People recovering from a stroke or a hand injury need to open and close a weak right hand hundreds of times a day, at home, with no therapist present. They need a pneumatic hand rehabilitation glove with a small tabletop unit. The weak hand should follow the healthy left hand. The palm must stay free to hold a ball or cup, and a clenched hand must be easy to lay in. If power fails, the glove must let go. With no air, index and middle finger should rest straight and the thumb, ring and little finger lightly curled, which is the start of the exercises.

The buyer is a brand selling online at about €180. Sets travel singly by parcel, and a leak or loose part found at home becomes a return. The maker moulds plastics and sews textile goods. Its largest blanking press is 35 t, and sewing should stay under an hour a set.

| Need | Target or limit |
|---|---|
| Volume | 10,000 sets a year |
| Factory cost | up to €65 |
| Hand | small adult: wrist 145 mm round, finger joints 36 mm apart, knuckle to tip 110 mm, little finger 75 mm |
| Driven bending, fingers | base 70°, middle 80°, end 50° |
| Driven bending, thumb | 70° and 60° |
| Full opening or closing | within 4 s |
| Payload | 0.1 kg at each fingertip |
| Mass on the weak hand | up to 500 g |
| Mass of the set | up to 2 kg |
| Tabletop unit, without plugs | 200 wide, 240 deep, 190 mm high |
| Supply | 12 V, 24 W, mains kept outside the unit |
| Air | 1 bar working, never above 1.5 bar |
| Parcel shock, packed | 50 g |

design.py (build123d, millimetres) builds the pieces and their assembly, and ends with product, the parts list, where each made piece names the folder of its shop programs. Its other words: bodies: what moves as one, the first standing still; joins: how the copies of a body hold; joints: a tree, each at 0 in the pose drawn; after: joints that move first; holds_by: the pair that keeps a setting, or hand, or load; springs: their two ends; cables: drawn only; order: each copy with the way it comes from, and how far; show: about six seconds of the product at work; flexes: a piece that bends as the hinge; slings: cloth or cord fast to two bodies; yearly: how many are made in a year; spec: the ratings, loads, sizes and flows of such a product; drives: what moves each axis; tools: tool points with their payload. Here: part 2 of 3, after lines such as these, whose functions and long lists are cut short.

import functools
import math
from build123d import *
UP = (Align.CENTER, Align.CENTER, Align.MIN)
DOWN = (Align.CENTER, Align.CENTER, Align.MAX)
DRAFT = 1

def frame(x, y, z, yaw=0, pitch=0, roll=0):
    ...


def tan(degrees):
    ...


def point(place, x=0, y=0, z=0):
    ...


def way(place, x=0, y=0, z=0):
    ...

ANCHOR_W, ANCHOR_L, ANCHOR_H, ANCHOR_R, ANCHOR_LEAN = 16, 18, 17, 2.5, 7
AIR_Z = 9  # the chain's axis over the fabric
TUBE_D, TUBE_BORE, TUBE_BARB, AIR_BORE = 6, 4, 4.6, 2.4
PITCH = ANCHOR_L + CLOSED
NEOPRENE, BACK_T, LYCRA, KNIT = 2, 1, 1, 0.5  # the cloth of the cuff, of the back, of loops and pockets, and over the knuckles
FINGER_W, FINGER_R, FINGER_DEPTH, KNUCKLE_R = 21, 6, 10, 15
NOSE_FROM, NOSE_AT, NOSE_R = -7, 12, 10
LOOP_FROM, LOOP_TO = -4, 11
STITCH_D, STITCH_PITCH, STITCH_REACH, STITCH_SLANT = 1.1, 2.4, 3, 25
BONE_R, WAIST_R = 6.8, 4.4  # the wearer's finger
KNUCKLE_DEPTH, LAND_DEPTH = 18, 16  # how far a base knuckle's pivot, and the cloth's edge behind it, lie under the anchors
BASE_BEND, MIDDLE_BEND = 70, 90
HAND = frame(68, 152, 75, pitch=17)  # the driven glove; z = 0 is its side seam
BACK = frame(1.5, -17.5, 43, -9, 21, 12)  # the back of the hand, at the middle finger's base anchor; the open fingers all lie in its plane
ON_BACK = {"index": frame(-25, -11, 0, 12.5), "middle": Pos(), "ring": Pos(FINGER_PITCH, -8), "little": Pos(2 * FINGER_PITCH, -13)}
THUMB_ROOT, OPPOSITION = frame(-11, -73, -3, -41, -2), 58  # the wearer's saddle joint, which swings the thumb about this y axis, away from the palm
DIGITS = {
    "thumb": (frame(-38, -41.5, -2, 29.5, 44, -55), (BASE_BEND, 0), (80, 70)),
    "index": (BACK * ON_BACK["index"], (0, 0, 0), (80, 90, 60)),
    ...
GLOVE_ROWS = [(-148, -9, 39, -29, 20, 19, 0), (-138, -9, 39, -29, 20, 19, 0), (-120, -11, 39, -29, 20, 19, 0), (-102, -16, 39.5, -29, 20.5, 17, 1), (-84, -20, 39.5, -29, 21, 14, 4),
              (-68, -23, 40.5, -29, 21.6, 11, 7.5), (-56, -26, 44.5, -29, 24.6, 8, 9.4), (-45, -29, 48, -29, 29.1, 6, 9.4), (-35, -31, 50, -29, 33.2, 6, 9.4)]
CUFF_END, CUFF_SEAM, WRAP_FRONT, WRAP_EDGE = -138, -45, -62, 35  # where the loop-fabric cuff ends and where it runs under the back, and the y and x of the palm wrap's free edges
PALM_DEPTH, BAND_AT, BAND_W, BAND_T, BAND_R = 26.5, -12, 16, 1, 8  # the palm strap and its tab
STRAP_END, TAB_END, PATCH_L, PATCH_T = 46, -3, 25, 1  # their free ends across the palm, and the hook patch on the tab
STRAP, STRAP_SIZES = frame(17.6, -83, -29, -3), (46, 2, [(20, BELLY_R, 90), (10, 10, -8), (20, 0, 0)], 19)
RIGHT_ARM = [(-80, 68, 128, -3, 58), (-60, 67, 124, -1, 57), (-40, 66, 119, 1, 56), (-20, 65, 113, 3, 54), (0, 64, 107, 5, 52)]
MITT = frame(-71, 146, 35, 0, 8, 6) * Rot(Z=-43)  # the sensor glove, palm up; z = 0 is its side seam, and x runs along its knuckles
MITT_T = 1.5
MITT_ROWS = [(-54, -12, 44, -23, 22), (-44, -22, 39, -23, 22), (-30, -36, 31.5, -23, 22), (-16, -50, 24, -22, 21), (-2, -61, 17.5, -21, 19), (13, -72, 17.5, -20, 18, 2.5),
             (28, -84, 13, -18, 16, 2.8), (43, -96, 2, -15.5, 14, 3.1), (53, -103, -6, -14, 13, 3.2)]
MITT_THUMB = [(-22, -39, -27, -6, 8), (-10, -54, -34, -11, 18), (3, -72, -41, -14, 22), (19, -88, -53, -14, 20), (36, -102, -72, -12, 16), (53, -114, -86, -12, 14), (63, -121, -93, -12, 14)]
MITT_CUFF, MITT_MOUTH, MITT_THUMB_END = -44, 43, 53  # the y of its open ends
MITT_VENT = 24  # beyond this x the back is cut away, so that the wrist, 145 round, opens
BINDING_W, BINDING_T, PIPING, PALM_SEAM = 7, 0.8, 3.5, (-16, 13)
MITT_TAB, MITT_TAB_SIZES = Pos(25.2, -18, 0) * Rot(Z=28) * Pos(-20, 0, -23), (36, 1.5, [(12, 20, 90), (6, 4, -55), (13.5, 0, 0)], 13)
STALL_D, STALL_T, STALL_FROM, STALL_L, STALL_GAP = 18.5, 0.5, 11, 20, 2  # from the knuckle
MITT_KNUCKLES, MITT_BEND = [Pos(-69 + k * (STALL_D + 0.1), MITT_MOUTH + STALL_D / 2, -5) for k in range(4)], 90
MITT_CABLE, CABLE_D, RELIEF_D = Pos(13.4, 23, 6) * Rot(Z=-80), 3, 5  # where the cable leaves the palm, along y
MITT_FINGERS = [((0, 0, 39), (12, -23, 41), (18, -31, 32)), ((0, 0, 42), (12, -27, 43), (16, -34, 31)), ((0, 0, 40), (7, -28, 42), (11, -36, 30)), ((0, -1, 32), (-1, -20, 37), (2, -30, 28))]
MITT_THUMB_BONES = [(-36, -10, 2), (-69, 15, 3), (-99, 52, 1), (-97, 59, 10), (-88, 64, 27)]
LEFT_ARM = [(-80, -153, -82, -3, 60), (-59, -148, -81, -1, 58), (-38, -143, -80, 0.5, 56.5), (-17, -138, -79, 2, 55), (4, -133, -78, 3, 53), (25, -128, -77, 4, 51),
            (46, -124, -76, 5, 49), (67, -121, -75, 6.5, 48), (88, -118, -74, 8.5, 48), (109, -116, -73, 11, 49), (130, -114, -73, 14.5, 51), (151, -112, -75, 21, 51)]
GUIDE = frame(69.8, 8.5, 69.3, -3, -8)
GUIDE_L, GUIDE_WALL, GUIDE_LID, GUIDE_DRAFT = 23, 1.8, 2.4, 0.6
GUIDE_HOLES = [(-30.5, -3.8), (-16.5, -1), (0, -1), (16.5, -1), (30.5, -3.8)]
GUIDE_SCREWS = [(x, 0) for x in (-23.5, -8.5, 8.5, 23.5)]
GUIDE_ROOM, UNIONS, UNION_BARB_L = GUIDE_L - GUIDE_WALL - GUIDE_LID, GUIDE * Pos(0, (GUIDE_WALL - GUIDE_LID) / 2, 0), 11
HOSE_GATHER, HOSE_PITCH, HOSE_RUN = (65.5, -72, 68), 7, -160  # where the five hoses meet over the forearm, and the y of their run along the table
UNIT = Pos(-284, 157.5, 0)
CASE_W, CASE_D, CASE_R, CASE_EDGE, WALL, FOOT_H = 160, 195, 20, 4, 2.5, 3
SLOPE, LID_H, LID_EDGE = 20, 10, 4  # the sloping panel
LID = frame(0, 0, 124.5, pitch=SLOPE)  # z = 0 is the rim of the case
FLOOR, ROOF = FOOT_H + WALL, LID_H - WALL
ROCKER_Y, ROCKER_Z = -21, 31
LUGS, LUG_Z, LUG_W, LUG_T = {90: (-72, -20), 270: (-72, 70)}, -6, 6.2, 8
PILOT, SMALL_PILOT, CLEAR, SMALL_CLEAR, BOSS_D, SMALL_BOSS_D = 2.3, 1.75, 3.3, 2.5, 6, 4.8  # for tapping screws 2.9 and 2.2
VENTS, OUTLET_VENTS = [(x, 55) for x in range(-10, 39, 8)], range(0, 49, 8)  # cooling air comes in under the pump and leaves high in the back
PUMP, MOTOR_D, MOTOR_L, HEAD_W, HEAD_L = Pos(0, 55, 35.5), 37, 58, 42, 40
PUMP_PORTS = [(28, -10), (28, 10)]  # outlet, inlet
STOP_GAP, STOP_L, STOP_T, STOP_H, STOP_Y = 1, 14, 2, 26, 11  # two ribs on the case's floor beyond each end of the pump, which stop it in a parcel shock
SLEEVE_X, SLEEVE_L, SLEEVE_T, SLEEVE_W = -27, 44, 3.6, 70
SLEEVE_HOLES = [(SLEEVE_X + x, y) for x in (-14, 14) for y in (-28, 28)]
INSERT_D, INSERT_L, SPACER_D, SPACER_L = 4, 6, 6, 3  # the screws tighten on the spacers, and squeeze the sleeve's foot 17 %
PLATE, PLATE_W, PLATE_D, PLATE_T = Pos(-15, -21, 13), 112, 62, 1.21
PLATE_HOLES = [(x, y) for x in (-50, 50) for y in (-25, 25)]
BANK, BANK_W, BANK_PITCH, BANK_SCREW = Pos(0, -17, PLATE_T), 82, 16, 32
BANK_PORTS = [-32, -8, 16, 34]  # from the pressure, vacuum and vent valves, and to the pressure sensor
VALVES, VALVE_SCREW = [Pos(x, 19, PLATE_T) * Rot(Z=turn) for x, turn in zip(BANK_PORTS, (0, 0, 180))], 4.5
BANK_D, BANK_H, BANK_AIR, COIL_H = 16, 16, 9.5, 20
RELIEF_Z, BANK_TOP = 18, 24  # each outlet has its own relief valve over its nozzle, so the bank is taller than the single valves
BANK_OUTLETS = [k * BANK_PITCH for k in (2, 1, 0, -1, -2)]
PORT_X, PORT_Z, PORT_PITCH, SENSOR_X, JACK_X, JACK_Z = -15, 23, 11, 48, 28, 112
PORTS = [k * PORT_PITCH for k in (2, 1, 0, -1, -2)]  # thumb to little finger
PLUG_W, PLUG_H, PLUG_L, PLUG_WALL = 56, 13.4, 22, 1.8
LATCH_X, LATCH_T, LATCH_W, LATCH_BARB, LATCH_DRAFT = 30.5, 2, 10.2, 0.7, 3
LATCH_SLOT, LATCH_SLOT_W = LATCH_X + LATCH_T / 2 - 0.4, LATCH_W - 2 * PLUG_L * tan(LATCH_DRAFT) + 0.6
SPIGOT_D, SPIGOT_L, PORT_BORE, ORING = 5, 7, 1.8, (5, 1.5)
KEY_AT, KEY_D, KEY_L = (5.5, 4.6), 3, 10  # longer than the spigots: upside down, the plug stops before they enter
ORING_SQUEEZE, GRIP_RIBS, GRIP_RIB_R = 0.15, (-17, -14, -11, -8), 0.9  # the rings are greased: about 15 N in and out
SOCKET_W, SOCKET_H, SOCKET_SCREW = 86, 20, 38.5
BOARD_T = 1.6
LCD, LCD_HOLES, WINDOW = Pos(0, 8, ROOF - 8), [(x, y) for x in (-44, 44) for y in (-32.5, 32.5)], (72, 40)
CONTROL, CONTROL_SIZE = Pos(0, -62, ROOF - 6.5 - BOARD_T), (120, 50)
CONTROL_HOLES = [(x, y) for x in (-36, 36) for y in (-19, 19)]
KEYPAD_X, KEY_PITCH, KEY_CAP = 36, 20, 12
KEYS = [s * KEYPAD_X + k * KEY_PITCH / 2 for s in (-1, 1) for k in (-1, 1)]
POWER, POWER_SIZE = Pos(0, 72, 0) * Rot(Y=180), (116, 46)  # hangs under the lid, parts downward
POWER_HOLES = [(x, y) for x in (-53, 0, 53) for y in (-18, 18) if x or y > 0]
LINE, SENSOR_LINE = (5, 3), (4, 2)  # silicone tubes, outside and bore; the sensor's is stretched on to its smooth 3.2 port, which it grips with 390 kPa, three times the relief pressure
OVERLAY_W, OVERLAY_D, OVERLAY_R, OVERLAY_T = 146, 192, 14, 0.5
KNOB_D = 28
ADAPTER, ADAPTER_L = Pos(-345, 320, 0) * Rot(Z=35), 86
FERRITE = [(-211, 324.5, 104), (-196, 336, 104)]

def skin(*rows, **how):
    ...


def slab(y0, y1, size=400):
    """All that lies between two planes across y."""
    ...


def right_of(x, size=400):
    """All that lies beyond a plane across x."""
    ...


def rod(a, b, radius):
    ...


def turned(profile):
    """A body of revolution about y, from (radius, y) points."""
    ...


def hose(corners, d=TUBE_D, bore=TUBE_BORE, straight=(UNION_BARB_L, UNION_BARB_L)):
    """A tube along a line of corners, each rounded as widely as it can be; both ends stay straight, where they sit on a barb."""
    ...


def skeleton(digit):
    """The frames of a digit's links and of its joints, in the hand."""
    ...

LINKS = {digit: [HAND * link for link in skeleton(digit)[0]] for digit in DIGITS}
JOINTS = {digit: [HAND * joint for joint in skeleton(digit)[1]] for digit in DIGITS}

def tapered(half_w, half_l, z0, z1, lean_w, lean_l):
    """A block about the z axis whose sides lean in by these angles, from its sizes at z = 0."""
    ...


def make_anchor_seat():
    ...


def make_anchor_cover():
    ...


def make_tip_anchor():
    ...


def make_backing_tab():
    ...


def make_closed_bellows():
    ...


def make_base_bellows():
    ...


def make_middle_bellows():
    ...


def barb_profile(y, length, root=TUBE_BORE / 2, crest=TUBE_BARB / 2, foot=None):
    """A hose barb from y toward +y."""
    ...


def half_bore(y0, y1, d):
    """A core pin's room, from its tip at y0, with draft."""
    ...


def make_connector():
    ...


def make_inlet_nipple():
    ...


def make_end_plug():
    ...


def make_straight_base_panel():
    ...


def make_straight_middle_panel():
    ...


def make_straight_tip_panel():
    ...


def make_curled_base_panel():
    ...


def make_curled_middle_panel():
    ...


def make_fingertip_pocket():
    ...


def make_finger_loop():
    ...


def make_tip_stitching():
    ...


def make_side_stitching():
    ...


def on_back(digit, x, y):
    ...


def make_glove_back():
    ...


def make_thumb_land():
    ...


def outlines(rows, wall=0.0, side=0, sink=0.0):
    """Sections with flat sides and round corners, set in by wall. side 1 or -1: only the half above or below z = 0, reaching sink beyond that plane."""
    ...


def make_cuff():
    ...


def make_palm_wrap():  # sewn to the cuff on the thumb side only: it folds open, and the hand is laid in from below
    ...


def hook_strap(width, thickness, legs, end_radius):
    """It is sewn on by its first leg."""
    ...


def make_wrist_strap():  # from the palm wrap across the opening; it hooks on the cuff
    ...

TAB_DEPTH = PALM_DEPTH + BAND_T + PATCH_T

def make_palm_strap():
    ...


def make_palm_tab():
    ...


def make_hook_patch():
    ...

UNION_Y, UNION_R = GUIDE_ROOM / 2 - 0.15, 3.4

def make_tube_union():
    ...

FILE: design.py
def make_supply_hose(digit):
    k = list(DIGITS).index(digit)
    (x, z), lane, (gx, gy, gz), low = GUIDE_HOLES[k], (k - 2) * HOSE_PITCH, HOSE_GATHER, TUBE_D / 2 + 0.1
    end = point(PORT, PORTS[k], -PLUG_WALL)
    ways = [(gx + lane, gy, gz), (gx + lane - 2, HOSE_RUN - lane, 40), (-60, HOSE_RUN - lane, low), (point(PORT).X - lane, HOSE_RUN - lane, low), (end.X, -35, 12)]
    return hose([*[point(UNIONS, x, -UNION_Y - y, z) for y in (0, 19)], *map(Vector, ways), point(PORT, PORTS[k], -44), end], straight=(UNION_BARB_L, PLUG_L))


# ---------------------------------------------------------------- sensor glove
@functools.cache
def mitt_form(side, wall=0.0, sink=0.0, past=0.0):
    """One half of the hand, with the ball of the thumb."""
    with BuildPart() as form:
        add([skin(MITT_ROWS, wall, side, sink), skin(MITT_THUMB, wall, side, sink)])
        add(slab(MITT_CUFF - past, MITT_MOUTH + past), mode=Mode.INTERSECT)
    return form.part


def cable_hole():
    return MITT_CABLE * rod((0, -RELIEF_D, 0), (0, RELIEF_D, 0), RELIEF_D / 2)


def mitt_half(side, cut):
    with BuildPart() as half:
        add(mitt_form(side))
        add([mitt_form(side, MITT_T, 1, 1), cut], mode=Mode.SUBTRACT)
    return half.part


def make_sensor_glove_palm():
    return mitt_half(1, cable_hole())


def make_sensor_glove_back():
    return mitt_half(-1, right_of(MITT_VENT))


def thumb_end(side):
    with BuildPart() as half:
        add(skin(MITT_THUMB, 0, side) & slab(MITT_MOUTH, MITT_THUMB_END))
        add(skin(MITT_THUMB, MITT_T, side, 1), mode=Mode.SUBTRACT)
    return half.part


def make_thumb_end_palm():
    return thumb_end(1)


def make_thumb_end_back():
    return thumb_end(-1)


def make_cuff_binding():
    with BuildPart() as binding:
        add(skin(MITT_ROWS, -BINDING_T) & slab(MITT_CUFF, MITT_CUFF + BINDING_W))
        add([skin(MITT_ROWS), right_of(MITT_VENT).split(Plane.XY, Keep.BOTTOM)], mode=Mode.SUBTRACT)
    return binding.part


def make_palm_seam():
    x, y = PALM_SEAM
    with BuildPart() as seam:
        add(skin(MITT_ROWS, -STITCH_D / 2, 1) & slab(y, y + STITCH_D))
        add(right_of(x), mode=Mode.INTERSECT)
        add(skin(MITT_ROWS, 0, 1, 1), mode=Mode.SUBTRACT)
    return seam.part


THUMB_EDGE = [(x0, y) for y, x0, *_ in MITT_THUMB[1:-1]]


def make_thumb_piping():
    with BuildPart() as piping:
        with BuildSketch():
            with BuildLine():
                inner = Spline(*THUMB_EDGE)
                outer = Spline(*[(x - (PIPING if k else 1), y) for k, (x, y) in enumerate(THUMB_EDGE)])
                Line(inner @ 0, outer @ 0)
                Line(inner @ 1, outer @ 1)
            make_face()
        extrude(amount=MITT_T, both=True)
    return piping.part


def make_cable_relief():
    """Moulded on the cable, and sewn into its hole by the flange."""
    with BuildPart() as relief:
        add(turned([(CABLE_D / 2, -3.2), (RELIEF_D / 2 + 1, -3.2), (RELIEF_D / 2 + 1, -2.2), (RELIEF_D / 2, -2.2), (RELIEF_D / 2, 1), (CABLE_D / 2 + 0.4, 3), (CABLE_D / 2, 3)]))
    return relief.part


def hood_form(wall=0.0, past=0.0):
    """About a knuckle of the clenched hand: its back is -z, and the finger stands along +z."""
    r = STALL_D / 2 - wall
    with BuildPart() as form:
        with Locations((0, r, -r)):
            Box(2 * r, r + STALL_D / 2 + past, r + STALL_FROM + past, align=(Align.CENTER, Align.MAX, Align.MIN))
        ends = [*form.faces().sort_by(Axis.Y)[0].edges(), *form.faces().sort_by(Axis.Z)[-1].edges()]
        fillet([edge for edge in form.edges() if edge not in ends], r - 0.25)
    return form.part


def make_knuckle_hood():
    with BuildPart() as hood:
        add(hood_form())
        add(hood_form(STALL_T, 1), mode=Mode.SUBTRACT)
    return hood.part


def make_finger_stall():
    with BuildPart() as stall:
        with BuildSketch(Plane.XZ):
            with Locations((STALL_D / 2, 0)):
                Rectangle(STALL_T, STALL_L, align=(Align.MAX, Align.MAX))
        revolve(axis=Axis.Z, revolution_arc=360 - STALL_GAP)
    return stall.part


def make_closing_tab():  # from the back across the vent; it hooks on the palm, and its end stands off as a grip
    return hook_strap(*MITT_TAB_SIZES)


SENSOR_W, SENSOR_T, SENSOR_L, SENSOR_TAIL = 6, 0.5, 55, 12
SENSOR_R = math.sqrt((STALL_D / 2 - STALL_T) ** 2 - (SENSOR_W / 2) ** 2)
THUMB_SENSOR = [(x + 3, y) for x, y in THUMB_EDGE]


def make_bend_sensor():
    """A resistive strip that runs from the back of the hand over the knuckle into a stall."""
    with BuildPart() as strip:
        with BuildSketch(Plane.YZ):
            for wall, mode in ((0, Mode.ADD), (SENSOR_T, Mode.SUBTRACT)):
                with Locations((SENSOR_R - wall, wall - SENSOR_R)):
                    RectangleRounded(90, 90, SENSOR_R - wall, align=(Align.MAX, Align.MIN), mode=mode)
            with Locations((SENSOR_R, -SENSOR_R)):
                Rectangle(SENSOR_TAIL + SENSOR_R, SENSOR_L - SENSOR_TAIL - SENSOR_R * (math.pi / 2 - 1), align=(Align.MAX, Align.MIN), mode=Mode.INTERSECT)
        extrude(amount=SENSOR_W / 2, both=True)
    return strip.part


def make_thumb_sensor():
    """The same strip along the back of the thumb, bent over its knuckle, which lies under the strip's middle."""
    with BuildPart() as strip:
        with BuildSketch():
            with BuildLine():
                arc = Edge.make_spline([Vector(spot) for spot in THUMB_SENSOR])
                add(arc.trim(0, SENSOR_L / arc.length))
            trace(line_width=SENSOR_T)
        extrude(amount=SENSOR_W / 2, both=True)
    return strip.part


# ---------------------------------------------------------------- the wearer, as a foam dummy
def limb(points, radii):
    with BuildPart() as flesh:
        for a, b, ra, rb in zip(points, points[1:], radii, radii[1:]):
            add(Solid.make_cone(ra - 0.15, rb - 0.16, math.dist(a, b), Plane(Vector(a), z_dir=Vector(b) - Vector(a))))
        for at, r in zip(points, radii):
            with Locations(Location(Vector(at), (20, 30, 0))):
                Sphere(r)
    return flesh.part


def phalanx(long, far_r=BONE_R):
    """One bone of a finger, from the socket at its joint to the ball of the next."""
    with BuildPart() as flesh:
        with BuildSketch():
            with BuildLine():
                Polyline((WAIST_R, long - 4), (0, long - 4), (0, 4), (WAIST_R, 4))
                ThreePointArc((WAIST_R, 4), (BONE_R - 0.2, long / 2), (WAIST_R, long - 4))
            make_face()
        revolve(axis=Axis.Y)
        with Locations((0, long, 0)):
            Sphere(far_r, rotation=(20, 30, 0))
        add(rod((0, 0, 0), (0, long - 6, 0), WAIST_R - 1.2), mode=Mode.SUBTRACT)
        Sphere(BONE_R + 0.1, rotation=(20, 30, 0), mode=Mode.SUBTRACT)
    return flesh.part


FIRST_BONE = Vector(0, PITCH, KNUCKLE_DEPTH - FINGER_DEPTH)  # from the base knuckle to the next joint


def make_first_phalanx():
    return phalanx(FIRST_BONE.length)


def make_middle_phalanx():
    return phalanx(PITCH)


def make_end_phalanx():
    return phalanx(PITCH / 2 + NOSE_AT - 1, BONE_R - 0.3)


def make_metacarpal():
    """The thumb's first bone, from its saddle joint to its knuckle."""
    with BuildPart() as bone:
        add(limb([(-12.5, -66, -3), (-20, -42, -4), tuple(point(skeleton("thumb")[1][0]))], [WAIST_R, WAIST_R + 0.4, BONE_R]))
        with Locations(Location(point(THUMB_ROOT), (20, 30, 0))):
            Sphere(BONE_R + 0.1, mode=Mode.SUBTRACT)
    return bone.part


def make_right_hand():
    inset, (x, y, z) = NEOPRENE + 0.9, point(THUMB_ROOT)
    with BuildPart() as palm:
        with BuildSketch(Plane.XY.offset(0.1 - PALM_DEPTH)):
            Polygon(on_back("index", -8.5, 7), on_back("index", 1.5, -30), on_back("little", -5, -26), on_back("little", 8.5, 8), align=None)
        extrude(amount=PALM_DEPTH - BACK_T - inset)
        fillet(palm.edges().group_by(Axis.Z)[0].filter_by(lambda edge: edge.length < 45), BAND_R)
    with BuildPart() as hand:
        add(Solid.make_loft([*outlines(RIGHT_ARM), *[HAND * wire for wire in outlines(GLOVE_ROWS[1:-1], inset)]]).fix().split(Plane.XY))
        add(HAND * Pos(0, WRAP_FRONT, -30) * Rot(X=-35) * Solid.make_box(140, 40, 45, Plane((-60, 0, 0))), mode=Mode.SUBTRACT)  # the hollow of the palm
        add(HAND * BACK * palm.part)
        add(HAND * Solid.make_box(40, 40, 42, Plane((x - 29, y, z - 33))), mode=Mode.SUBTRACT)  # room for the thumb's first bone
        add([rod(point(JOINTS[digit][0], y=-PITCH), point(JOINTS[digit][0]), WAIST_R + 0.4) for digit in ON_BACK])
        with Locations(*[Location(point(joint), (20, 30, 0)) for joint in (HAND * THUMB_ROOT, *[JOINTS[digit][0] for digit in ON_BACK])]):
            Sphere(BONE_R)
    return hand.part


def make_left_hand():
    rows = [(y, x0 + 1.2, x1, z0 + 1.2, *more) for y, x0, x1, z0, *more in MITT_ROWS]  # with room for the sensors
    with BuildPart() as hand:
        add([skin(LEFT_ARM).split(Plane.XY), MITT * (skin(rows, MITT_T + 0.5) & slab(MITT_CUFF + BINDING_W, MITT_MOUTH - 0.1))])
        add(MITT * limb(MITT_THUMB_BONES, [9, 9, 8.5, 8.5, 6.5]))
        add(MITT * MITT_CABLE * rod((0, -8, 0), (0, 0, 0), RELIEF_D), mode=Mode.SUBTRACT)
        for at in MITT_KNUCKLES:
            add(MITT * at * rod((0, -STALL_D, 0), (0, 0, 0), WAIST_R))
            with Locations(Location(point(MITT * at), (20, 30, 0))):
                Sphere(BONE_R)
    return hand.part


def make_left_finger(k):
    with BuildPart() as finger:
        add(limb([(0, 0, STALL_FROM), *MITT_FINGERS[k]], [BONE_R + 1.6, *[BONE_R + more - (k == 3) for more in (0.8, 0.3, -0.6)]]))
        Sphere(BONE_R + 0.1, rotation=(20, 30, 0), mode=Mode.SUBTRACT)
    return finger.part


# ---------------------------------------------------------------- tabletop unit: case and lid
def flare(z):
    return (z - FOOT_H) * tan(DRAFT)


def on_wall(side, along, z):
    """A frame on the outside of a wall (0 front, 90 right, 180 back, 270 left): x along it, y inward, z up."""
    out = (CASE_W if side % 180 else CASE_D) / 2 + flare(z)
    return Rot(Z=side) * frame(along, -out, z, pitch=DRAFT)


OUTWARD = Rot(X=90)  # turns a panel part's z out of a wall
PORT, SENSOR_PORT, JACK = UNIT * on_wall(0, PORT_X, PORT_Z), UNIT * on_wall(0, SENSOR_X, PORT_Z), UNIT * on_wall(180, -JACK_X, JACK_Z)
ROCKER = UNIT * on_wall(90, ROCKER_Y, ROCKER_Z) * OUTWARD
LID_SCREWS = [on_wall(side, s * point(LID, 0, y, LUG_Z).Y, point(LID, 0, y, LUG_Z).Z) for side, s in ((90, 1), (270, -1)) for y in LUGS[side]]


def rim_outline(wall=0.0):
    """Where the flaring walls meet the sloping lid, in the lid's plane."""
    corners = []
    for s in (-1, 1):
        y = s * (CASE_D / 2 + flare(point(LID).Z) - wall) / (math.cos(math.radians(SLOPE)) - s * math.sin(math.radians(SLOPE)) * tan(DRAFT))
        half = CASE_W / 2 + flare(point(LID, 0, y).Z) - wall
        corners += [(s * half, y), (-s * half, y)]
    with BuildSketch() as outline:
        Polygon(*corners, align=None)
        fillet(outline.vertices(), CASE_R + 2 - wall)
    return outline.sketch


def case_form(wall=0.0):
    grow = flare(FOOT_H + wall) - wall
    with BuildPart() as form:
        with BuildSketch(Plane.XY.offset(FOOT_H + wall)):
            RectangleRounded(CASE_W + 2 * grow, CASE_D + 2 * grow, CASE_R - wall)
        with BuildSketch(Plane(LID)):
            add(rim_outline(wall))
        loft(ruled=True)
        fillet(form.edges().group_by(Axis.Z)[0], CASE_EDGE - wall)
    return form.part


def opening(at, side, length, w, h=None, r=0):
    """A round or oblong hole through a wall, from the inside to length outward."""
    with BuildPart() as hole:
        with BuildSketch(Plane(at * Pos(0, WALL + 0.2, 0) * OUTWARD)):
            Circle(w / 2) if h is None else RectangleRounded(w, h, r) if r else Rectangle(w, h)
        extrude(amount=length, dir=way(Rot(Z=side), y=-1))
    return hole.part


def wall_openings(length=WALL + 0.5):
    """The openings in each wall of the case."""
    home = UNIT.inverse()
    plug = [*[(x, 0, SPIGOT_D + 0.8) for x in PORTS], (*KEY_AT, KEY_D + 0.8)]  # the wall round these holes keeps the O-rings in their glands
    plug += [hole for s in (-1, 1) for hole in ((s * LATCH_SLOT, 0, LATCH_T + 2.6, LATCH_SLOT_W + 0.4, 0.5), (s * SOCKET_SCREW, 0, CLEAR))]
    holes = {0: [*[(home * PORT * Pos(x, 0, z), *sizes) for x, z, *sizes in plug], (home * SENSOR_PORT, 12.2)],
             90: [(on_wall(90, ROCKER_Y, ROCKER_Z), ROCKER_SWITCH_CUT_L + 0.2, ROCKER_SWITCH_CUT_W), *[(at, CLEAR) for at in LID_SCREWS[:2]]],
             180: [(home * JACK, 8.2), *[(on_wall(180, along, JACK_Z), 3, 30, 1.4) for along in OUTLET_VENTS]], 270: [(at, CLEAR) for at in LID_SCREWS[2:]]}
    return {side: [opening(at, side, length, *sizes) for at, *sizes in wall] for side, wall in holes.items()}


def vent_slots():
    with BuildPart() as slots:
        with BuildSketch(Plane.XY.offset(FOOT_H)):
            with Locations(*VENTS):
                SlotOverall(36, 3, rotation=90)
        extrude(amount=WALL)
    return slots.part


def post(at, high, d, hole):
    """A screw boss with draft that stands on at, and its pilot hole, which goes a little way into the wall."""
    deep = high + 0.6
    return at * Solid.make_cone(d / 2 + high * tan(0.6), d / 2, high), at * Solid.make_cone(hole / 2 - deep * tan(0.55) + 0.02, hole / 2 + 0.02, deep, Plane.XY.offset(high - deep))


SLEEVE_Z = point(PUMP).Z - MOTOR_D / 2 - SLEEVE_T


def make_case():
    with BuildPart() as case:
        add(case_form())
        add(case_form(WALL), mode=Mode.SUBTRACT)
        add([hole for holes in wall_openings().values() for hole in holes] + [vent_slots()], mode=Mode.SUBTRACT)
        posts = [post(Pos(x, point(PUMP).Y + y, FLOOR), SLEEVE_Z - FLOOR, 2 * INSERT_D, INSERT_D) for x, y in SLEEVE_HOLES]
        posts += [post(Pos(*tuple(point(PLATE, x, y))[:2], FLOOR), point(PLATE).Z - FLOOR, BOSS_D, PILOT) for x, y in PLATE_HOLES]
        stops = [end + math.copysign(STOP_GAP + STOP_L / 2, end) for end in (-MOTOR_L, HEAD_L)]
        add([Pos(x, point(PUMP).Y + s * STOP_Y, FLOOR) * tapered(STOP_L / 2, STOP_T / 2, 0, STOP_H, 0.6, 0.6) for x in stops for s in (-1, 1)])
        add([boss for boss, _ in posts])
        add([hole for _, hole in posts], mode=Mode.SUBTRACT)
    return case.part


def lid_form(wall=0.0):
    with BuildPart() as form:
        extrude(rim_outline(wall), LID_H - wall, dir=(0, 0, 1), taper=2)
        fillet(form.edges().group_by(Axis.Z)[-1], LID_EDGE - wall)
    return form.part


def lid_windows():
    with BuildPart() as windows:
        with BuildSketch(Plane.XY.offset(ROOF)):
            add(control_openings(7.2))
            with Locations((0, point(LCD).Y)):
                RectangleRounded(*WINDOW, 2)
        extrude(amount=WALL)
    return windows.part


def control_openings(knob):
    with BuildSketch() as openings:
        with Locations((0, point(CONTROL).Y)):
            Circle(knob / 2)
            with Locations(*[(x, 0) for x in KEYS]):
                Circle(KEY_CAP / 2 + 0.4)
    return openings.sketch


def lug_holes(length=0.0):
    return [rod(p + Vector(-math.copysign(WALL + LUG_T + 0.6, p.X), 0, 0), p + Vector(math.copysign(length, p.X), 0, 0), PILOT / 2) for p in (point(LID.inverse() * at) for at in LID_SCREWS)]


def make_lid():
    with BuildPart() as lid:
        add(lid_form())
        add([lid_form(WALL), lid_windows()], mode=Mode.SUBTRACT)
        for at in LID_SCREWS:  # a lug behind each screw in the side walls
            p = point(LID.inverse() * at, 0, WALL - 0.1)
            with BuildSketch(Plane((p.X, p.Y, ROOF + 0.5), x_dir=(-p.X, 0, 0), z_dir=(0, 0, -1))):
                Rectangle(LUG_T, LUG_W, align=(Align.MIN, Align.CENTER))
            extrude(amount=ROOF + 5 - LUG_Z, taper=DRAFT)
        add(lug_holes(), mode=Mode.SUBTRACT)
        for place, holes, z, d, pilot in ((LCD, LCD_HOLES, 0, SMALL_BOSS_D, SMALL_PILOT), (CONTROL, CONTROL_HOLES, BOARD_T, BOSS_D, PILOT), (POWER, POWER_HOLES, 0, BOSS_D, PILOT)):
            posts = [post(Pos(p.X, p.Y, ROOF) * Rot(X=180), ROOF - p.Z, d, pilot) for p in (point(place, x, y, z) for x, y in holes)]
            add([boss for boss, _ in posts])
            add([hole for _, hole in posts], mode=Mode.SUBTRACT)
    return lid.part


def make_overlay():  # clear film that seals the display's window
    with BuildPart() as overlay:
        with BuildSketch():
            RectangleRounded(OVERLAY_W, OVERLAY_D, OVERLAY_R)
            add(control_openings(10), mode=Mode.SUBTRACT)
        extrude(amount=OVERLAY_T)
    return overlay.part


KEYPAD_W, KEYPAD_D, KEYPAD_H, KEYPAD_WALL, KEY_HIGH, SWITCH_H = 40, 21, 6.5, 1.4, 4.5, 5.1


def keypad_room():
    with BuildPart() as room:
        with BuildSketch():
            RectangleRounded(KEYPAD_W - 2 * KEYPAD_WALL, KEYPAD_D - 2 * KEYPAD_WALL, 3)
        extrude(amount=KEYPAD_H - 0.8, taper=DRAFT)
    return room.part


def make_keypad():  # two keys on a web, over the board's tact switches
    with BuildPart() as pad:
        with BuildSketch():
            RectangleRounded(KEYPAD_W, KEYPAD_D, 3 + KEYPAD_WALL)
        extrude(amount=KEYPAD_H, taper=DRAFT)
        add(keypad_room(), mode=Mode.SUBTRACT)
        with GridLocations(KEY_PITCH, 1, 2, 1):
            with Locations((0, 0, KEYPAD_H)):
                Cone(KEY_CAP / 2, KEY_CAP / 2 - 0.2, KEY_HIGH, align=UP)
                Cylinder(2, KEYPAD_H - SWITCH_H - 0.2, align=DOWN)
        fillet(pad.edges().group_by(Axis.Z)[-1], 1)
    return pad.part


KNOB_Z, KNOB_WALL, KNOB_GRIP = LID_H + OVERLAY_T + 1, 2, 6

def make_knob():
    shaft_end = ROOF + ROTARY_ENCODER_SHAFT_L - KNOB_Z
    with BuildPart() as knob:
        Cone(KNOB_D / 2, KNOB_D / 2 - 1, shaft_end + KNOB_WALL, align=UP)
        fillet(knob.edges().group_by(Axis.Z)[-1], 2)
        Cone(KNOB_D / 2 - KNOB_WALL, KNOB_D / 2 - KNOB_WALL - 0.9, shaft_end, align=UP, mode=Mode.SUBTRACT)
        with Locations((0, 0, shaft_end)):
            Cone(4.5, 4.7, KNOB_GRIP, align=DOWN)
        with BuildSketch(Plane.XY.offset(shaft_end)):  # for the 6 mm D-shaft, which two crush ribs press against the flat
            Circle(ROTARY_ENCODER_SHAFT / 2 + 0.05)
            with PolarLocations(ROTARY_ENCODER_SHAFT / 2 + 0.3, 2, start_angle=230, angular_range=160):
                Circle(0.5, mode=Mode.SUBTRACT)
            with Locations((0, ROTARY_ENCODER_FLAT - ROTARY_ENCODER_SHAFT / 2)):
                Rectangle(8, 4, align=(Align.CENTER, Align.MIN), mode=Mode.SUBTRACT)
        extrude(amount=-KNOB_GRIP, mode=Mode.SUBTRACT)
    return knob.part


# ---------------------------------------------------------------- tabletop unit: hose plug and socket
def port_bores(y0, y1):
    return [Pos(x, 0, 0) * half_bore(y0, y1, PORT_BORE) for x in PORTS]


PLUG_BACK, HOOK_Y = -PLUG_L, 2 * WALL + 0.25


def plug_form(wall=0.0):
    with BuildPart() as form:
        with BuildSketch(Plane.XZ.offset(-PLUG_BACK)):
            RectangleRounded(PLUG_W - 2 * wall, PLUG_H - 2 * wall, 4 - wall)
        extrude(amount=wall - PLUG_L, taper=0.6)
    return form.part


def latch_band():
    """The height of the latches, with its draft."""
    with BuildPart() as band:
        with BuildSketch(Plane.XZ.offset(-PLUG_BACK)):
            Rectangle(2 * PLUG_W, LATCH_W)
        extrude(amount=-2 * PLUG_L, taper=LATCH_DRAFT)
    return band.part


def make_hose_plug():
    back, hook = PLUG_BACK, HOOK_Y
    with BuildPart() as plug:
        with BuildSketch(Plane.XY):  # a latch on each side, pressed in to let go
            x, root = LATCH_X + LATCH_T, LATCH_X - 0.5
            Polygon((PLUG_W / 2 - 1, back), (root + LATCH_T, back), (x, hook), (x + LATCH_BARB, hook), (x + LATCH_BARB, hook + 0.5), (x - 0.6, hook + 2.8), (LATCH_X, hook + 2.8),
                    (root, back + 2), (PLUG_W / 2 - 1, back + 2), align=None)
            with Locations(*[(root + LATCH_T, y) for y in GRIP_RIBS]):
                Circle(GRIP_RIB_R)
            mirror(about=Plane.YZ)
        extrude(amount=LATCH_W, both=True)
        add(latch_band(), mode=Mode.INTERSECT)
        add(plug_form())
        add(plug_form(PLUG_WALL), mode=Mode.SUBTRACT)
        barb = [(r, -y) for r, y in barb_profile(PLUG_WALL, 10, root=2.15, foot=2.35)]
        for x in PORTS:
            add(Pos(x, 0, 0) * turned([(0, barb[-1][1]), *reversed(barb), (SPIGOT_D / 2 + 0.05, 0), (SPIGOT_D / 2 - 0.05, WALL + SPIGOT_L - 0.4), (SPIGOT_D / 2 - 0.35, WALL + SPIGOT_L), (0, WALL + SPIGOT_L)]))
        add(port_bores(-WALL, 12) + port_bores(-WALL, -14), mode=Mode.SUBTRACT)
        add(Solid.make_cone(KEY_D / 2, KEY_D / 2 - 0.15, KEY_L, Plane((KEY_AT[0], 0, KEY_AT[1]), z_dir=(0, 1, 0))))
    return plug.part


SOCKET_END = WALL + SPIGOT_L + 10


def socket_mouths():
    """What the plug enters: five bores with a gland for each O-ring, the latch slots and the key's hole."""
    gland, bore, floor = ORING[0] / 2 + (1 - ORING_SQUEEZE) * ORING[1], SPIGOT_D / 2 + 0.15, WALL + SPIGOT_L + 0.5
    mouth = turned([(0, WALL), (gland + 0.3, WALL), (gland, WALL + 0.3), (gland, WALL + 2), (bore + 0.06, WALL + 2), (bore, floor), (PORT_BORE / 2 + 0.1, floor), (PORT_BORE / 2, SOCKET_END), (0, SOCKET_END)])
    slots = [Pos(s * LATCH_SLOT, 1.5 * WALL, 0) * Box(LATCH_T + 1, WALL, LATCH_SLOT_W, mode=Mode.PRIVATE) for s in (-1, 1)]
    pilots = [Pos(s * SOCKET_SCREW, 0, 0) * half_bore(WALL + 8, WALL, PILOT - 0.1) for s in (-1, 1)]
    return [*[Pos(x, 0, 0) * mouth for x in PORTS], *slots, *pilots, rod((KEY_AT[0], WALL, KEY_AT[1]), (KEY_AT[0], 2 * WALL, KEY_AT[1]), KEY_D / 2 + 0.2)]


def make_hose_socket():
    cup = turned([(0, 2 * WALL), (4.6, 2 * WALL), (4.4, SOCKET_END - 8), *barb_profile(SOCKET_END - 8, 8, root=2.05, crest=2.2, foot=2.25), (0, SOCKET_END)])
    mouths = socket_mouths()
    with BuildPart() as socket:
        with BuildSketch(Plane.XZ.offset(-WALL)):
            RectangleRounded(SOCKET_W, SOCKET_H, 4)
        extrude(amount=-WALL)
        add([Pos(x, 0, 0) * cup for x in PORTS])
        add([Solid.make_cone(BOSS_D / 2 + 0.1, BOSS_D / 2, 8 - WALL, Plane((s * SOCKET_SCREW, 2 * WALL, 0), z_dir=(0, 1, 0))) for s in (-1, 1)])
        add(mouths, mode=Mode.SUBTRACT)
    return socket.part


# ---------------------------------------------------------------- tabletop unit: pump and valves
def nozzle(at, toward, length=8, line=LINE):
    """A barb for a silicone tube."""
    root = line[1] / 2 + 0.1
    body = turned([(root - 0.7, -1), (root, -1), *barb_profile(0, length, root=root, crest=root + 0.3), (root - 0.7, length)])
    return Plane(Vector(at), z_dir=toward).location * Rot(X=90) * body


def make_pump():
    with BuildPart() as pump:
        add(rod((-MOTOR_L, 0, 0), (0, 0, 0), MOTOR_D / 2))
        add(rod((-MOTOR_L - 3, 0, 0), (-MOTOR_L, 0, 0), 6.5))
        with BuildSketch(Plane.YZ):
            RectangleRounded(HEAD_W, HEAD_W, 8)
        extrude(amount=HEAD_L)
        chamfer(pump.edges().group_by(Axis.X)[-1], 1.5)
        with Locations((-MOTOR_L - 2.5, 0, 12), (-MOTOR_L - 2.5, 0, -12)):
            Box(5, 2.8, 0.5)
        add([nozzle((x, y, HEAD_W / 2), (0, 0, 1)) for x, y in PUMP_PORTS])
    return pump.part


def make_pump_sleeve():
    low = -MOTOR_D / 2 - SLEEVE_T
    with BuildPart() as sleeve:
        with BuildSketch(Plane.YZ.offset(SLEEVE_X)):
            Circle(-low)
            with Locations((0, low)):
                Rectangle(SLEEVE_W, SLEEVE_T, align=(Align.CENTER, Align.MIN))
                Rectangle(16, 2 * SLEEVE_T, align=(Align.CENTER, Align.MIN))
            Circle(MOTOR_D / 2 - 0.5, mode=Mode.SUBTRACT)
        extrude(amount=SLEEVE_L / 2, both=True)
        add(sleeve_holes(), mode=Mode.SUBTRACT)
    return sleeve.part


def sleeve_holes(beyond=0.0):
    return [rod((x, y, -MOTOR_D / 2 - SLEEVE_T - beyond), (x, y, -MOTOR_D / 2), SPACER_D / 2) for x, y in SLEEVE_HOLES]


VALVE_SCREWS = [tuple(point(BANK, s * BANK_SCREW))[:2] for s in (-1, 1)] + [tuple(point(at, s * VALVE_SCREW))[:2] for at in VALVES for s in (-1, 1)]


def make_valve_plate():
    with BuildPart() as plate:
        with BuildSketch():
            RectangleRounded(PLATE_W, PLATE_D, 4)
            with Locations(*PLATE_HOLES, *VALVE_SCREWS):
                Circle(CLEAR / 2, mode=Mode.SUBTRACT)
        extrude(amount=PLATE_T)
    return plate.part


def solenoid():
    """A coil in its steel frame, with two pins."""
    with BuildPart() as coil:
        Box(15, 13, COIL_H, align=UP)
        with Locations((0, 0, 5.5)):
            Box(13, 13, 13.5, align=UP, mode=Mode.SUBTRACT)
            Cylinder(6, 13.5, align=UP)
        with Locations((-2.5, 7, 8), (2.5, 7, 8)):
            Box(0.8, 5, 0.8)
    return coil.part


def make_valve():
    with BuildPart() as valve:
        Box(16, 14, BANK_H, align=UP)
        chamfer(valve.edges().filter_by(Axis.Z), 1)
        add(Pos(0, 0, BANK_H) * solenoid())
        add([nozzle((0, 0, BANK_H + COIL_H), (0, 0, 1)), *[nozzle((0, s * 7, BANK_AIR), (0, s, 0)) for s in (-1, 1)]])
        add([rod((s * VALVE_SCREW, 0, 0), (s * VALVE_SCREW, 0, 5), 1.5) for s in (-1, 1)], mode=Mode.SUBTRACT)
    return valve.part


def make_valve_bank():
    with BuildPart() as bank:
        Box(BANK_W, BANK_D, BANK_TOP, align=UP)
        chamfer(bank.edges().filter_by(Axis.Z), 1)
        add([Pos(x, 0, BANK_TOP) * solenoid() for x in BANK_OUTLETS])
        add([nozzle((x, -BANK_D / 2, BANK_AIR), (0, -1, 0)) for x in BANK_OUTLETS] + [nozzle((x, BANK_D / 2, BANK_AIR), (0, 1, 0), 6, SENSOR_LINE if x == BANK_PORTS[3] else LINE) for x in BANK_PORTS])
        add([rod((s * BANK_SCREW, 0, 0), (s * BANK_SCREW, 0, 5), 1.5) for s in (-1, 1)], mode=Mode.SUBTRACT)
        add(rod((BANK_W / 2 - 6, 0, BANK_AIR), (BANK_W / 2, 0, BANK_AIR), 2.5), mode=Mode.SUBTRACT)
        add([rod((x, -BANK_D / 2, RELIEF_Z), (x, 6 - BANK_D / 2, RELIEF_Z), 2.5) for x in BANK_OUTLETS], mode=Mode.SUBTRACT)
    return bank.part


def make_relief_valve():
    with BuildPart() as valve:
        Cylinder(2.5, 4.5, align=DOWN)
        with BuildSketch():
            RegularPolygon(4, 6, major_radius=False)
        extrude(amount=5)
        Cylinder(3.8, 15, align=UP)
        Cylinder(1, 40, mode=Mode.SUBTRACT)
    return valve.part


def make_port_cap():
    with BuildPart() as cap:
        Cylinder(3, 9, align=UP)
        fillet(cap.edges().group_by(Axis.Z)[-1], 1.5)
        Cylinder(1.5, 7.5, align=UP, mode=Mode.SUBTRACT)
    return cap.part


def make_silencer():
    with BuildPart() as silencer:
        Cylinder(4, 15, align=UP)
        fillet(silencer.edges().group_by(Axis.Z)[-1], 2)
        Cylinder(1.88, 12, align=UP, mode=Mode.SUBTRACT)
    return silencer.part


# ---------------------------------------------------------------- tabletop unit: electrics
def bare_board(size, holes):
    with BuildPart() as board:
        with BuildSketch():
            RectangleRounded(*size, 3)
            with Locations(*holes):
                Circle(1.6, mode=Mode.SUBTRACT)
        extrude(amount=BOARD_T)
    return board.part


def make_power_board():
    return bare_board(POWER_SIZE, POWER_HOLES)


def make_control_board():
    with BuildPart() as board:
        add(bare_board(CONTROL_SIZE, CONTROL_HOLES))
        with BuildSketch():
            with Locations(*ROTARY_ENCODER_PINS):
                Circle(0.5)
            with Locations((-ROTARY_ENCODER_LUG, 0), (ROTARY_ENCODER_LUG, 0)):
                SlotOverall(2.8, 1.5, rotation=90)
        extrude(amount=BOARD_T, mode=Mode.SUBTRACT)
    return board.part


def make_display():
    with BuildPart() as display:
        Box(93, 70, BOARD_T, align=DOWN)
        Box(83, 50, 7.6, align=UP)
        with Locations(*LCD_HOLES):
            Cylinder(1.5, 2 * BOARD_T, mode=Mode.SUBTRACT)
        with Locations((-16, 32.5, -BOARD_T)):
            Box(50.8, 2.5, 6, align=DOWN)
    return display.part


def make_sensor_socket():  # GX12
    with BuildPart() as socket:
        Cylinder(6, 9.5, align=UP)
        Cylinder(7.5, 2, align=DOWN)
        Cylinder(6, 6.5, align=DOWN)
        Cylinder(4.8, 9.5, align=UP, mode=Mode.SUBTRACT)
        with Locations((0, 0, -6.5)):
            Cylinder(0.45, 3.5, align=DOWN)
            with PolarLocations(2.7, 5):
                Cylinder(0.45, 3.5, align=DOWN)
    return socket.part


def make_sensor_plug():  # GX12
    with BuildPart() as plug:
        add(Rot(X=90) * turned([(0, 1), (4.7, 1), (4.7, 9.6), (6, 9.6), (6, 5), (7.4, 5), (7.4, 14), (5.6, 14), (5.6, 28), (3.2, 34), (0, 34)]))
    return plug.part


def make_dc_jack():  # for a 5.5 x 2.1 plug
    with BuildPart() as jack:
        Cylinder(5, 2, align=UP)
        Cylinder(4, 8, align=DOWN)
        Cylinder(3.25, 13, align=DOWN)
        with Locations((0, 0, 2)):
            Cylinder(2.73, 9.5, align=DOWN, mode=Mode.SUBTRACT)
    return jack.part


def make_adapter():
    with BuildPart() as adapter:
        Box(ADAPTER_L, 48, 32, align=UP)
        fillet(adapter.edges().filter_by(Axis.X), 6)
        fillet(adapter.edges().filter_by(Plane.YZ), 3)
        with BuildSketch(Plane.YZ.offset(-ADAPTER_L / 2)):  # EN 50075 plug
            with Locations((0, 16)):
                SlotOverall(35.3, 13.7)
        extrude(amount=-18)
        add([rod((-ADAPTER_L / 2, y, 16), (-ADAPTER_L / 2 - 37, y, 16), 2) for y in (-9.3, 9.3)])
    return adapter.part


def make_dc_lead():
    """The end of the adapter's lead: its plug and the moulded ferrite."""
    a, b = map(Vector, FERRITE)
    along, length = (b - a).normalized(), (b - a).length
    ribs = [p for k in range(5) for p in ((7, 2 + 3 * k), (7, 4 + 3 * k), (6.6, 4.2 + 3 * k), (6.6, 4.8 + 3 * k))]
    with BuildPart() as lead:
        add(JACK * OUTWARD * Rot(X=90) * turned([(0, -7), (2.75, -7), (2.75, 2), (5, 2), (5, 18), (2.8, 28), (0, 28)]))
        add(hose([point(JACK, y=-26), point(JACK, y=-36), a - along * 17, a + along * 2], 4, 0, (3, 8)))
        add(Plane(a, z_dir=along).location * Rot(X=90) * turned([(0, -5), (2.8, -5), (3.4, 0), (6, 0), *ribs, (7, 17), (6, length), (3.4, length), (2.8, length + 4), (0, length + 4)]))
    return lead.part


# ---------------------------------------------------------------- standard parts
def make_tapping_screw(d, length):
    head, high = {2.2: (4.2, 1.8), 2.9: (5.5, 2.4)}[d]
    with BuildPart() as screw:
        add(Rot(X=90) * turned([(0, -length), (0.1 * d, -length), (d / 2, 0.8 * d - length), (d / 2, 0), (head / 2, 0), (head / 2, 0.58 * high), (head / 3, high), (0, high)]))
        with Locations((0, 0, high)):
            Box(0.2 * d, 0.8 * d, high, mode=Mode.SUBTRACT)
            Box(0.8 * d, 0.2 * d, high, mode=Mode.SUBTRACT)
    return screw.part


def make_pan_screw(length):  # M3
    with BuildPart() as screw:
        add(Rot(X=90) * turned([(0, -length), (1.5, -length), (1.5, 0), (2.8, 0), (2.8, 1.4), (1.8, 2.4), (0, 2.4)]))
        with Locations((0, 0, 2.4)):
            Box(0.6, 2.6, 2.4, mode=Mode.SUBTRACT)
            Box(2.6, 0.6, 2.4, mode=Mode.SUBTRACT)
    return screw.part


def make_ring(outside, inside, high, align=UP):
    with BuildPart() as ring:
        Cylinder(outside / 2, high, align=align)
        Cylinder(inside / 2, high, align=align, mode=Mode.SUBTRACT)
    return ring.part


def make_thin_nut(d, across, high):
    with BuildPart() as nut:
        with BuildSketch():
            RegularPolygon(across / 2, 6, major_radius=False)
            Circle(d / 2, mode=Mode.SUBTRACT)
        extrude(amount=high)
    return nut.part


def make_foot():
    with BuildPart() as foot:
        Cone(5, 6, FOOT_H, align=DOWN)
    return foot.part


def make_o_ring():
    with BuildPart() as ring:
        Torus((ORING[0] + ORING[1]) / 2, ORING[1] / 2)
    return ring.part


ROCKER_SWITCH_L = 31  # rim length, in front of the panel
ROCKER_SWITCH_W = 14  # rim width
ROCKER_SWITCH_RIM = 2.2  # rim thickness
ROCKER_SWITCH_CUT_L = 28  # cut-out length
ROCKER_SWITCH_CUT_W = 11  # cut-out width
ROCKER_SWITCH_PANEL_MIN = 0.8  # thinnest panel
ROCKER_SWITCH_PANEL_MAX = 3  # thickest panel
ROCKER_SWITCH_DEPTH = 17  # body depth behind the panel's front, without the tabs
ROCKER_SWITCH_TILT = 8  # tilt of the rocker to either side
ROCKER_SWITCH_TAB_W = 6.3  # width of the push-on tabs
ROCKER_SWITCH_TAB_L = 9  # length of the tabs
ROCKER_SWITCH_TABS = [[0, 0], [10, 0]]  # tabs' places, x and y


def make_rocker_switch_housing():
    with BuildPart() as housing:
        with Locations((0, 0, ROCKER_SWITCH_RIM / 2)):
            Box(ROCKER_SWITCH_L, ROCKER_SWITCH_W, ROCKER_SWITCH_RIM)
        fillet(housing.edges().filter_by(Axis.Z), 1)
        chamfer(housing.faces().sort_by(Axis.Z)[-1].edges(), 0.5)
        with Locations((0, 0, -ROCKER_SWITCH_DEPTH / 2)):
            Box(ROCKER_SWITCH_CUT_L - 0.3, ROCKER_SWITCH_CUT_W - 0.3, ROCKER_SWITCH_DEPTH)
        with BuildSketch(Plane.XZ):  # snap wedges at both ends; their slopes take every panel thickness
            end = ROCKER_SWITCH_CUT_L / 2 - 0.2
            Polygon((end, -ROCKER_SWITCH_PANEL_MIN), (end + 0.75, -ROCKER_SWITCH_PANEL_MAX - 0.4), (end, -ROCKER_SWITCH_DEPTH * 0.65), align=None)
            mirror(about=Plane.YZ)
        extrude(amount=ROCKER_SWITCH_CUT_W * 0.22, both=True)
        with Locations((0, 0, -2.5 - ROCKER_SWITCH_L / 10)):  # well for the rocker
            Box(ROCKER_SWITCH_CUT_L - 2.3, ROCKER_SWITCH_CUT_W - 1.7, ROCKER_SWITCH_L, align=(Align.CENTER, Align.CENTER, Align.MIN), mode=Mode.SUBTRACT)
        with Locations(Location((0, 0, ROCKER_SWITCH_RIM / 2), (90, 0, 0))):
            Cylinder(0.65, ROCKER_SWITCH_CUT_W - 0.8, mode=Mode.SUBTRACT)  # the rocker's pivots snap in here
        with Locations(*[(x, y, -ROCKER_SWITCH_DEPTH - ROCKER_SWITCH_TAB_L / 2) for x, y in ROCKER_SWITCH_TABS]):
            Box(0.8, ROCKER_SWITCH_TAB_W, ROCKER_SWITCH_TAB_L)
        with Locations(*[Location((x, y, -ROCKER_SWITCH_DEPTH - ROCKER_SWITCH_TAB_L * 0.6), (0, 90, 0)) for x, y in ROCKER_SWITCH_TABS]):
            Cylinder(ROCKER_SWITCH_TAB_W / 7, 2, mode=Mode.SUBTRACT)
    return housing.part


def make_rocker_switch_rocker():
    r, slope = ROCKER_SWITCH_CUT_L / 2 - 1.3, math.tan(math.radians(ROCKER_SWITCH_TILT))
    top = ROCKER_SWITCH_RIM / 2 + 0.3  # height of the V's bottom above the pivot
    with BuildPart() as level:
        with BuildSketch(Plane.XZ):
            Circle(r)
            Polygon((0, top), (r, top + r * slope), (r, -2), (-r, -2), (-r, top + r * slope), align=None, mode=Mode.INTERSECT)
        extrude(amount=ROCKER_SWITCH_CUT_W / 2 - 1, both=True)
        with Locations(Location((0, 0, 0), (90, 0, 0))):
            Cylinder(0.6, ROCKER_SWITCH_CUT_W - 0.9)
        with BuildSketch(Plane(Location((0.55 * r, 0, top + 0.55 * r * slope), (0, -ROCKER_SWITCH_TILT, 0)))):
            Rectangle(r * 0.4, 0.6)  # I: on
        extrude(amount=-0.2, mode=Mode.SUBTRACT)
        with BuildSketch(Plane(Location((-0.55 * r, 0, top + 0.55 * r * slope), (0, ROCKER_SWITCH_TILT, 0)))):
            Circle(r * 0.2)  # O: off
            Circle(r * 0.2 - 0.5, mode=Mode.SUBTRACT)
        extrude(amount=-0.2, mode=Mode.SUBTRACT)
    with BuildPart() as rocker:
        with Locations(Location((0, 0, ROCKER_SWITCH_RIM / 2), (0, ROCKER_SWITCH_TILT, 0))):
            add(level.part)
    return rocker.part


ROTARY_ENCODER_W = 12  # body width
ROTARY_ENCODER_DEEP = 13.2  # body length, across the rows of pins
ROTARY_ENCODER_H = 6.5  # from the board to the seat behind the panel
ROTARY_ENCODER_BUSH = 7  # bush's thread, 0.75 pitch
ROTARY_ENCODER_BUSH_L = 7  # bush's length
ROTARY_ENCODER_SHAFT = 6  # shaft's diameter
ROTARY_ENCODER_SHAFT_L = 20  # shaft's end above the seat
ROTARY_ENCODER_FLAT = 4.5  # shaft across its flat
ROTARY_ENCODER_FLAT_L = 10  # flat's length
ROTARY_ENCODER_PINS = [(-2.5, -7.5), (0, -7.5), (2.5, -7.5)]  # pins' places: A, C, B
ROTARY_ENCODER_LUG = 5.6  # holding lugs' distance from the axis, along x


def make_rotary_encoder_body():
    down = (Align.CENTER, Align.CENTER, Align.MAX)
    with BuildPart() as body:
        Box(ROTARY_ENCODER_W - 0.8, ROTARY_ENCODER_DEEP, ROTARY_ENCODER_H, align=down)
        chamfer(body.edges().filter_by(Axis.Z), 0.8)
        Box(ROTARY_ENCODER_W, 9, 1, align=down)  # the steel frame, folded down at both sides
        with Locations(*[(s * (ROTARY_ENCODER_W / 2 - 0.3), 0, 0) for s in (-1, 1)]):
            Box(0.6, 5, ROTARY_ENCODER_H - 1, align=down)
        with Locations(*[(s * ROTARY_ENCODER_LUG, 0, -ROTARY_ENCODER_H + 2) for s in (-1, 1)]):
            Box(0.6, 2.1, 5, align=down)  # lugs through the board
        for x, y in ROTARY_ENCODER_PINS:
            side = math.copysign(1, y)
            with Locations((x, y - side * 1.3, -ROTARY_ENCODER_H + 1.5)):
                Box(0.8, 3, 0.4)
            with Locations((x, y, -ROTARY_ENCODER_H + 1.7)):
                Box(0.8, 0.4, 5.2, align=down)
        Cylinder(ROTARY_ENCODER_BUSH / 2, ROTARY_ENCODER_BUSH_L, align=(Align.CENTER, Align.CENTER, Align.MIN))
        chamfer(body.edges().group_by(Axis.Z)[-1], 0.4)
        with Locations((0, 0, -3)):
            Cylinder(2.55, ROTARY_ENCODER_BUSH_L + 3, align=(Align.CENTER, Align.CENTER, Align.MIN), mode=Mode.SUBTRACT)
    return body.part


def make_rotary_encoder_shaft():
    up, shoulder = (Align.CENTER, Align.CENTER, Align.MIN), ROTARY_ENCODER_BUSH_L + 0.55
    with BuildPart() as shaft:
        with Locations((0, 0, -2.4)):
            Cylinder(2.5, shoulder + 3, align=up)  # the neck that runs in the bush
        with Locations((0, 0, shoulder)):
            Cylinder(ROTARY_ENCODER_SHAFT / 2, ROTARY_ENCODER_SHAFT_L - shoulder, align=up)
        chamfer(shaft.edges().group_by(Axis.Z)[-1], 0.5)
        with Locations((0, ROTARY_ENCODER_FLAT - ROTARY_ENCODER_SHAFT / 2, ROTARY_ENCODER_SHAFT_L - ROTARY_ENCODER_FLAT_L)):
            Box(ROTARY_ENCODER_SHAFT, ROTARY_ENCODER_SHAFT, ROTARY_ENCODER_FLAT_L, align=(Align.CENTER, Align.MIN, Align.MIN), mode=Mode.SUBTRACT)
    return shaft.part


# ---------------------------------------------------------------- where the copies sit
# A link is (digit, k); link 0 lies on the back of the hand, and joint k follows link k.
ALL_LINKS = [(digit, k) for digit in DIGITS for k in range(len(LINKS[digit]))]
KNUCKLES = [(digit, k) for digit, k in ALL_LINKS if k < len(JOINTS[digit])]
TIPS = [link for link in ALL_LINKS if link not in KNUCKLES]
BASES = [(digit, k) for digit, k in KNUCKLES if k == 0]
INNER = [(digit, k) for digit, k in KNUCKLES if k > 0]
WEBBED = ("index", "middle")
STITCHED = [(digit, k) for digit, k in INNER if k == 2]


def on(link):
    return LINKS[link[0]][link[1]]


def bend_of(knuckle):
    return DIGITS[knuckle[0]][1][knuckle[1]]


def past(knuckle):
    """The frame of the bone that follows a joint."""
    return JOINTS[knuckle[0]][knuckle[1]] * Rot(X=-bend_of(knuckle))


def bone_at(knuckle):
    return past(knuckle) * Rot(X=0 if knuckle[1] else math.degrees(math.atan2(FIRST_BONE.Z, FIRST_BONE.Y)))


def knuckles(where, curled):
    last = lambda digit, k: (digit, k + 1) in TIPS
    test = {"base": lambda digit, k: k == 0, "middle": lambda digit, k: k > 0 and not last(digit, k), "tip": last}[where]
    return [knuckle for knuckle in KNUCKLES if test(*knuckle) and curled in (None, bool(bend_of(knuckle)))]


BELLOWS = {"Closed bellows": [knuckle for knuckle in KNUCKLES if not bend_of(knuckle)], "Base bellows": knuckles("base", True), "Middle bellows": [knuckle for knuckle in INNER if bend_of(knuckle)]}
PANELS = {**{f"Straight {where} panel": knuckles(where, False) for where in ("base", "middle", "tip")}, "Curled base panel": BELLOWS["Base bellows"], "Curled middle panel": BELLOWS["Middle bellows"]}
THUMB, LITTLE_TIP = BASES[0], TIPS[-1]
BONES = {"Dummy first phalanx": knuckles("base", None), "Dummy middle phalanx": knuckles("middle", None), "Dummy end phalanx": knuckles("tip", None)}
AXIS, SHOULDER, OTHER_SIDE = Pos(0, 0, AIR_Z), Pos(0, ANCHOR_L / 2, AIR_Z), Pos(0, LOOP_FROM + PITCH / 2 - 0.3, 0) * Rot(Z=180)
OVER = Rot(X=180)
GUIDE_AT = GUIDE * Pos(0, GUIDE_L / 2, 0) * OUTWARD
TOP, DECK, PUMP_AT = UNIT * LID, UNIT * PLATE, UNIT * PUMP
ENCODER_AT = TOP * Pos(0, point(CONTROL).Y, ROOF)
SENSOR_SOCKET_AT = SENSOR_PORT * Pos(0, WALL, 0) * OUTWARD
SMALL_SCREWS = [*[GUIDE_AT * Pos(x, z, 0) * OVER for x, z in GUIDE_SCREWS], *[TOP * LCD * Pos(x, y, -BOARD_T) * OVER for x, y in LCD_HOLES]]
SHORT_SCREWS = [*[DECK * Pos(x, y, PLATE_T) for x, y in PLATE_HOLES], *[TOP * CONTROL * Pos(x, y, 0) * OVER for x, y in CONTROL_HOLES], *[TOP * POWER * Pos(x, y, BOARD_T) for x, y in POWER_HOLES]]
LONG_SCREWS = [*[PORT * Pos(s * SOCKET_SCREW, 0, 0) * OUTWARD for s in (-1, 1)], *[UNIT * at * OUTWARD for at in LID_SCREWS]]
PUMP_POSTS = [UNIT * Pos(x, point(PUMP).Y + y, SLEEVE_Z) for x, y in SLEEVE_HOLES]
RELIEFS = [BANK * Pos(BANK_W / 2, 0, BANK_AIR) * Rot(Y=90), *[BANK * Pos(x, -BANK_D / 2, RELIEF_Z) * OUTWARD for x in BANK_OUTLETS]]  # the common line's, then one for each digit
WASHER_T = 0.8

if __name__ == "__main__":
    seat, cover, tip_anchor, tab = make_anchor_seat(), make_anchor_cover(), make_tip_anchor(), make_backing_tab()
    closed_bellows, base_bellows, middle_bellows = make_closed_bellows(), make_base_bellows(), make_middle_bellows()
    nipple, connector, end_plug, union = make_inlet_nipple(), make_connector(), make_end_plug(), make_tube_union()
    straight_base, straight_middle, straight_tip = make_straight_base_panel(), make_straight_middle_panel(), make_straight_tip_panel()
    curled_base, curled_middle, hood = make_curled_base_panel(), make_curled_middle_panel(), make_knuckle_hood()
    pocket, loop, tip_stitching, side_stitching = make_fingertip_pocket(), make_finger_loop(), make_tip_stitching(), make_side_stitching()
    first_phalanx, middle_phalanx, end_phalanx = make_first_phalanx(), make_middle_phalanx(), make_end_phalanx()
    stall, bend_sensor, keypad, valve, silencer = make_finger_stall(), make_bend_sensor(), make_keypad(), make_valve(), make_silencer()
    relief_valve = make_relief_valve()
    small_screw, short_screw, long_screw = make_tapping_screw(2.2, 9.5), make_tapping_screw(2.9, 8), make_tapping_screw(2.9, 9.5)
    valve_screw, pump_screw, washer, insert = make_pan_screw(5), make_pan_screw(10), make_ring(9, 3.2, WASHER_T), make_ring(INSERT_D, 3, INSERT_L, DOWN)
    foot, o_ring, spacer = make_foot(), make_o_ring(), make_ring(SPACER_D, 3.2, SPACER_L)
    assembly = Compound(children=[
        UNIT * make_case(),  # Case-1
        HAND * BACK * make_glove_back(),  # Glove back-1
        on(THUMB) * make_thumb_land(),  # Thumb land-1
        HAND * make_cuff(),  # Cuff-1
        HAND * make_palm_wrap(),  # Palm wrap-1
        HAND * STRAP * make_wrist_strap(),  # Wrist strap-1
        HAND * BACK * Pos(0, 0, -PALM_DEPTH) * make_palm_strap(),  # Palm strap-1
        HAND * BACK * Pos(0, 0, -TAB_DEPTH) * make_palm_tab(),  # Palm tab-1
        HAND * BACK * Pos(TAB_END + PATCH_L / 2, BAND_AT, -TAB_DEPTH) * make_hook_patch(),  # Hook patch-1
        *[on(link) * seat for link in KNUCKLES],  # Anchor seat
        *[on(link) * cover for link in KNUCKLES],  # Anchor cover
        *[on(link) * tip_anchor for link in TIPS],  # Tip anchor
        *[on(link) * Pos(0, 0, -KNIT if link[1] else -BACK_T) * tab for link in ALL_LINKS],  # Backing tab
        *[on(link) * SHOULDER * closed_bellows for link in BELLOWS["Closed bellows"]],  # Closed bellows
        *[on(link) * SHOULDER * Rot(X=-BASE_BEND / 2) * base_bellows for link in BELLOWS["Base bellows"]],  # Base bellows
        *[on(link) * SHOULDER * Rot(X=-MIDDLE_BEND / 2) * middle_bellows for link in BELLOWS["Middle bellows"]],  # Middle bellows
        *[on(link) * AXIS * nipple for link in BASES],  # Inlet nipple
        *[on(link) * AXIS * connector for link in INNER],  # Connector
        *[on(link) * AXIS * end_plug for link in TIPS],  # End plug
        *[on(link) * straight_base for link in PANELS["Straight base panel"]],  # Straight base panel
        *[on(link) * straight_middle for link in PANELS["Straight middle panel"]],  # Straight middle panel
        *[on(link) * straight_tip for link in PANELS["Straight tip panel"]],  # Straight tip panel
        *[on(link) * curled_base for link in PANELS["Curled base panel"]],  # Curled base panel
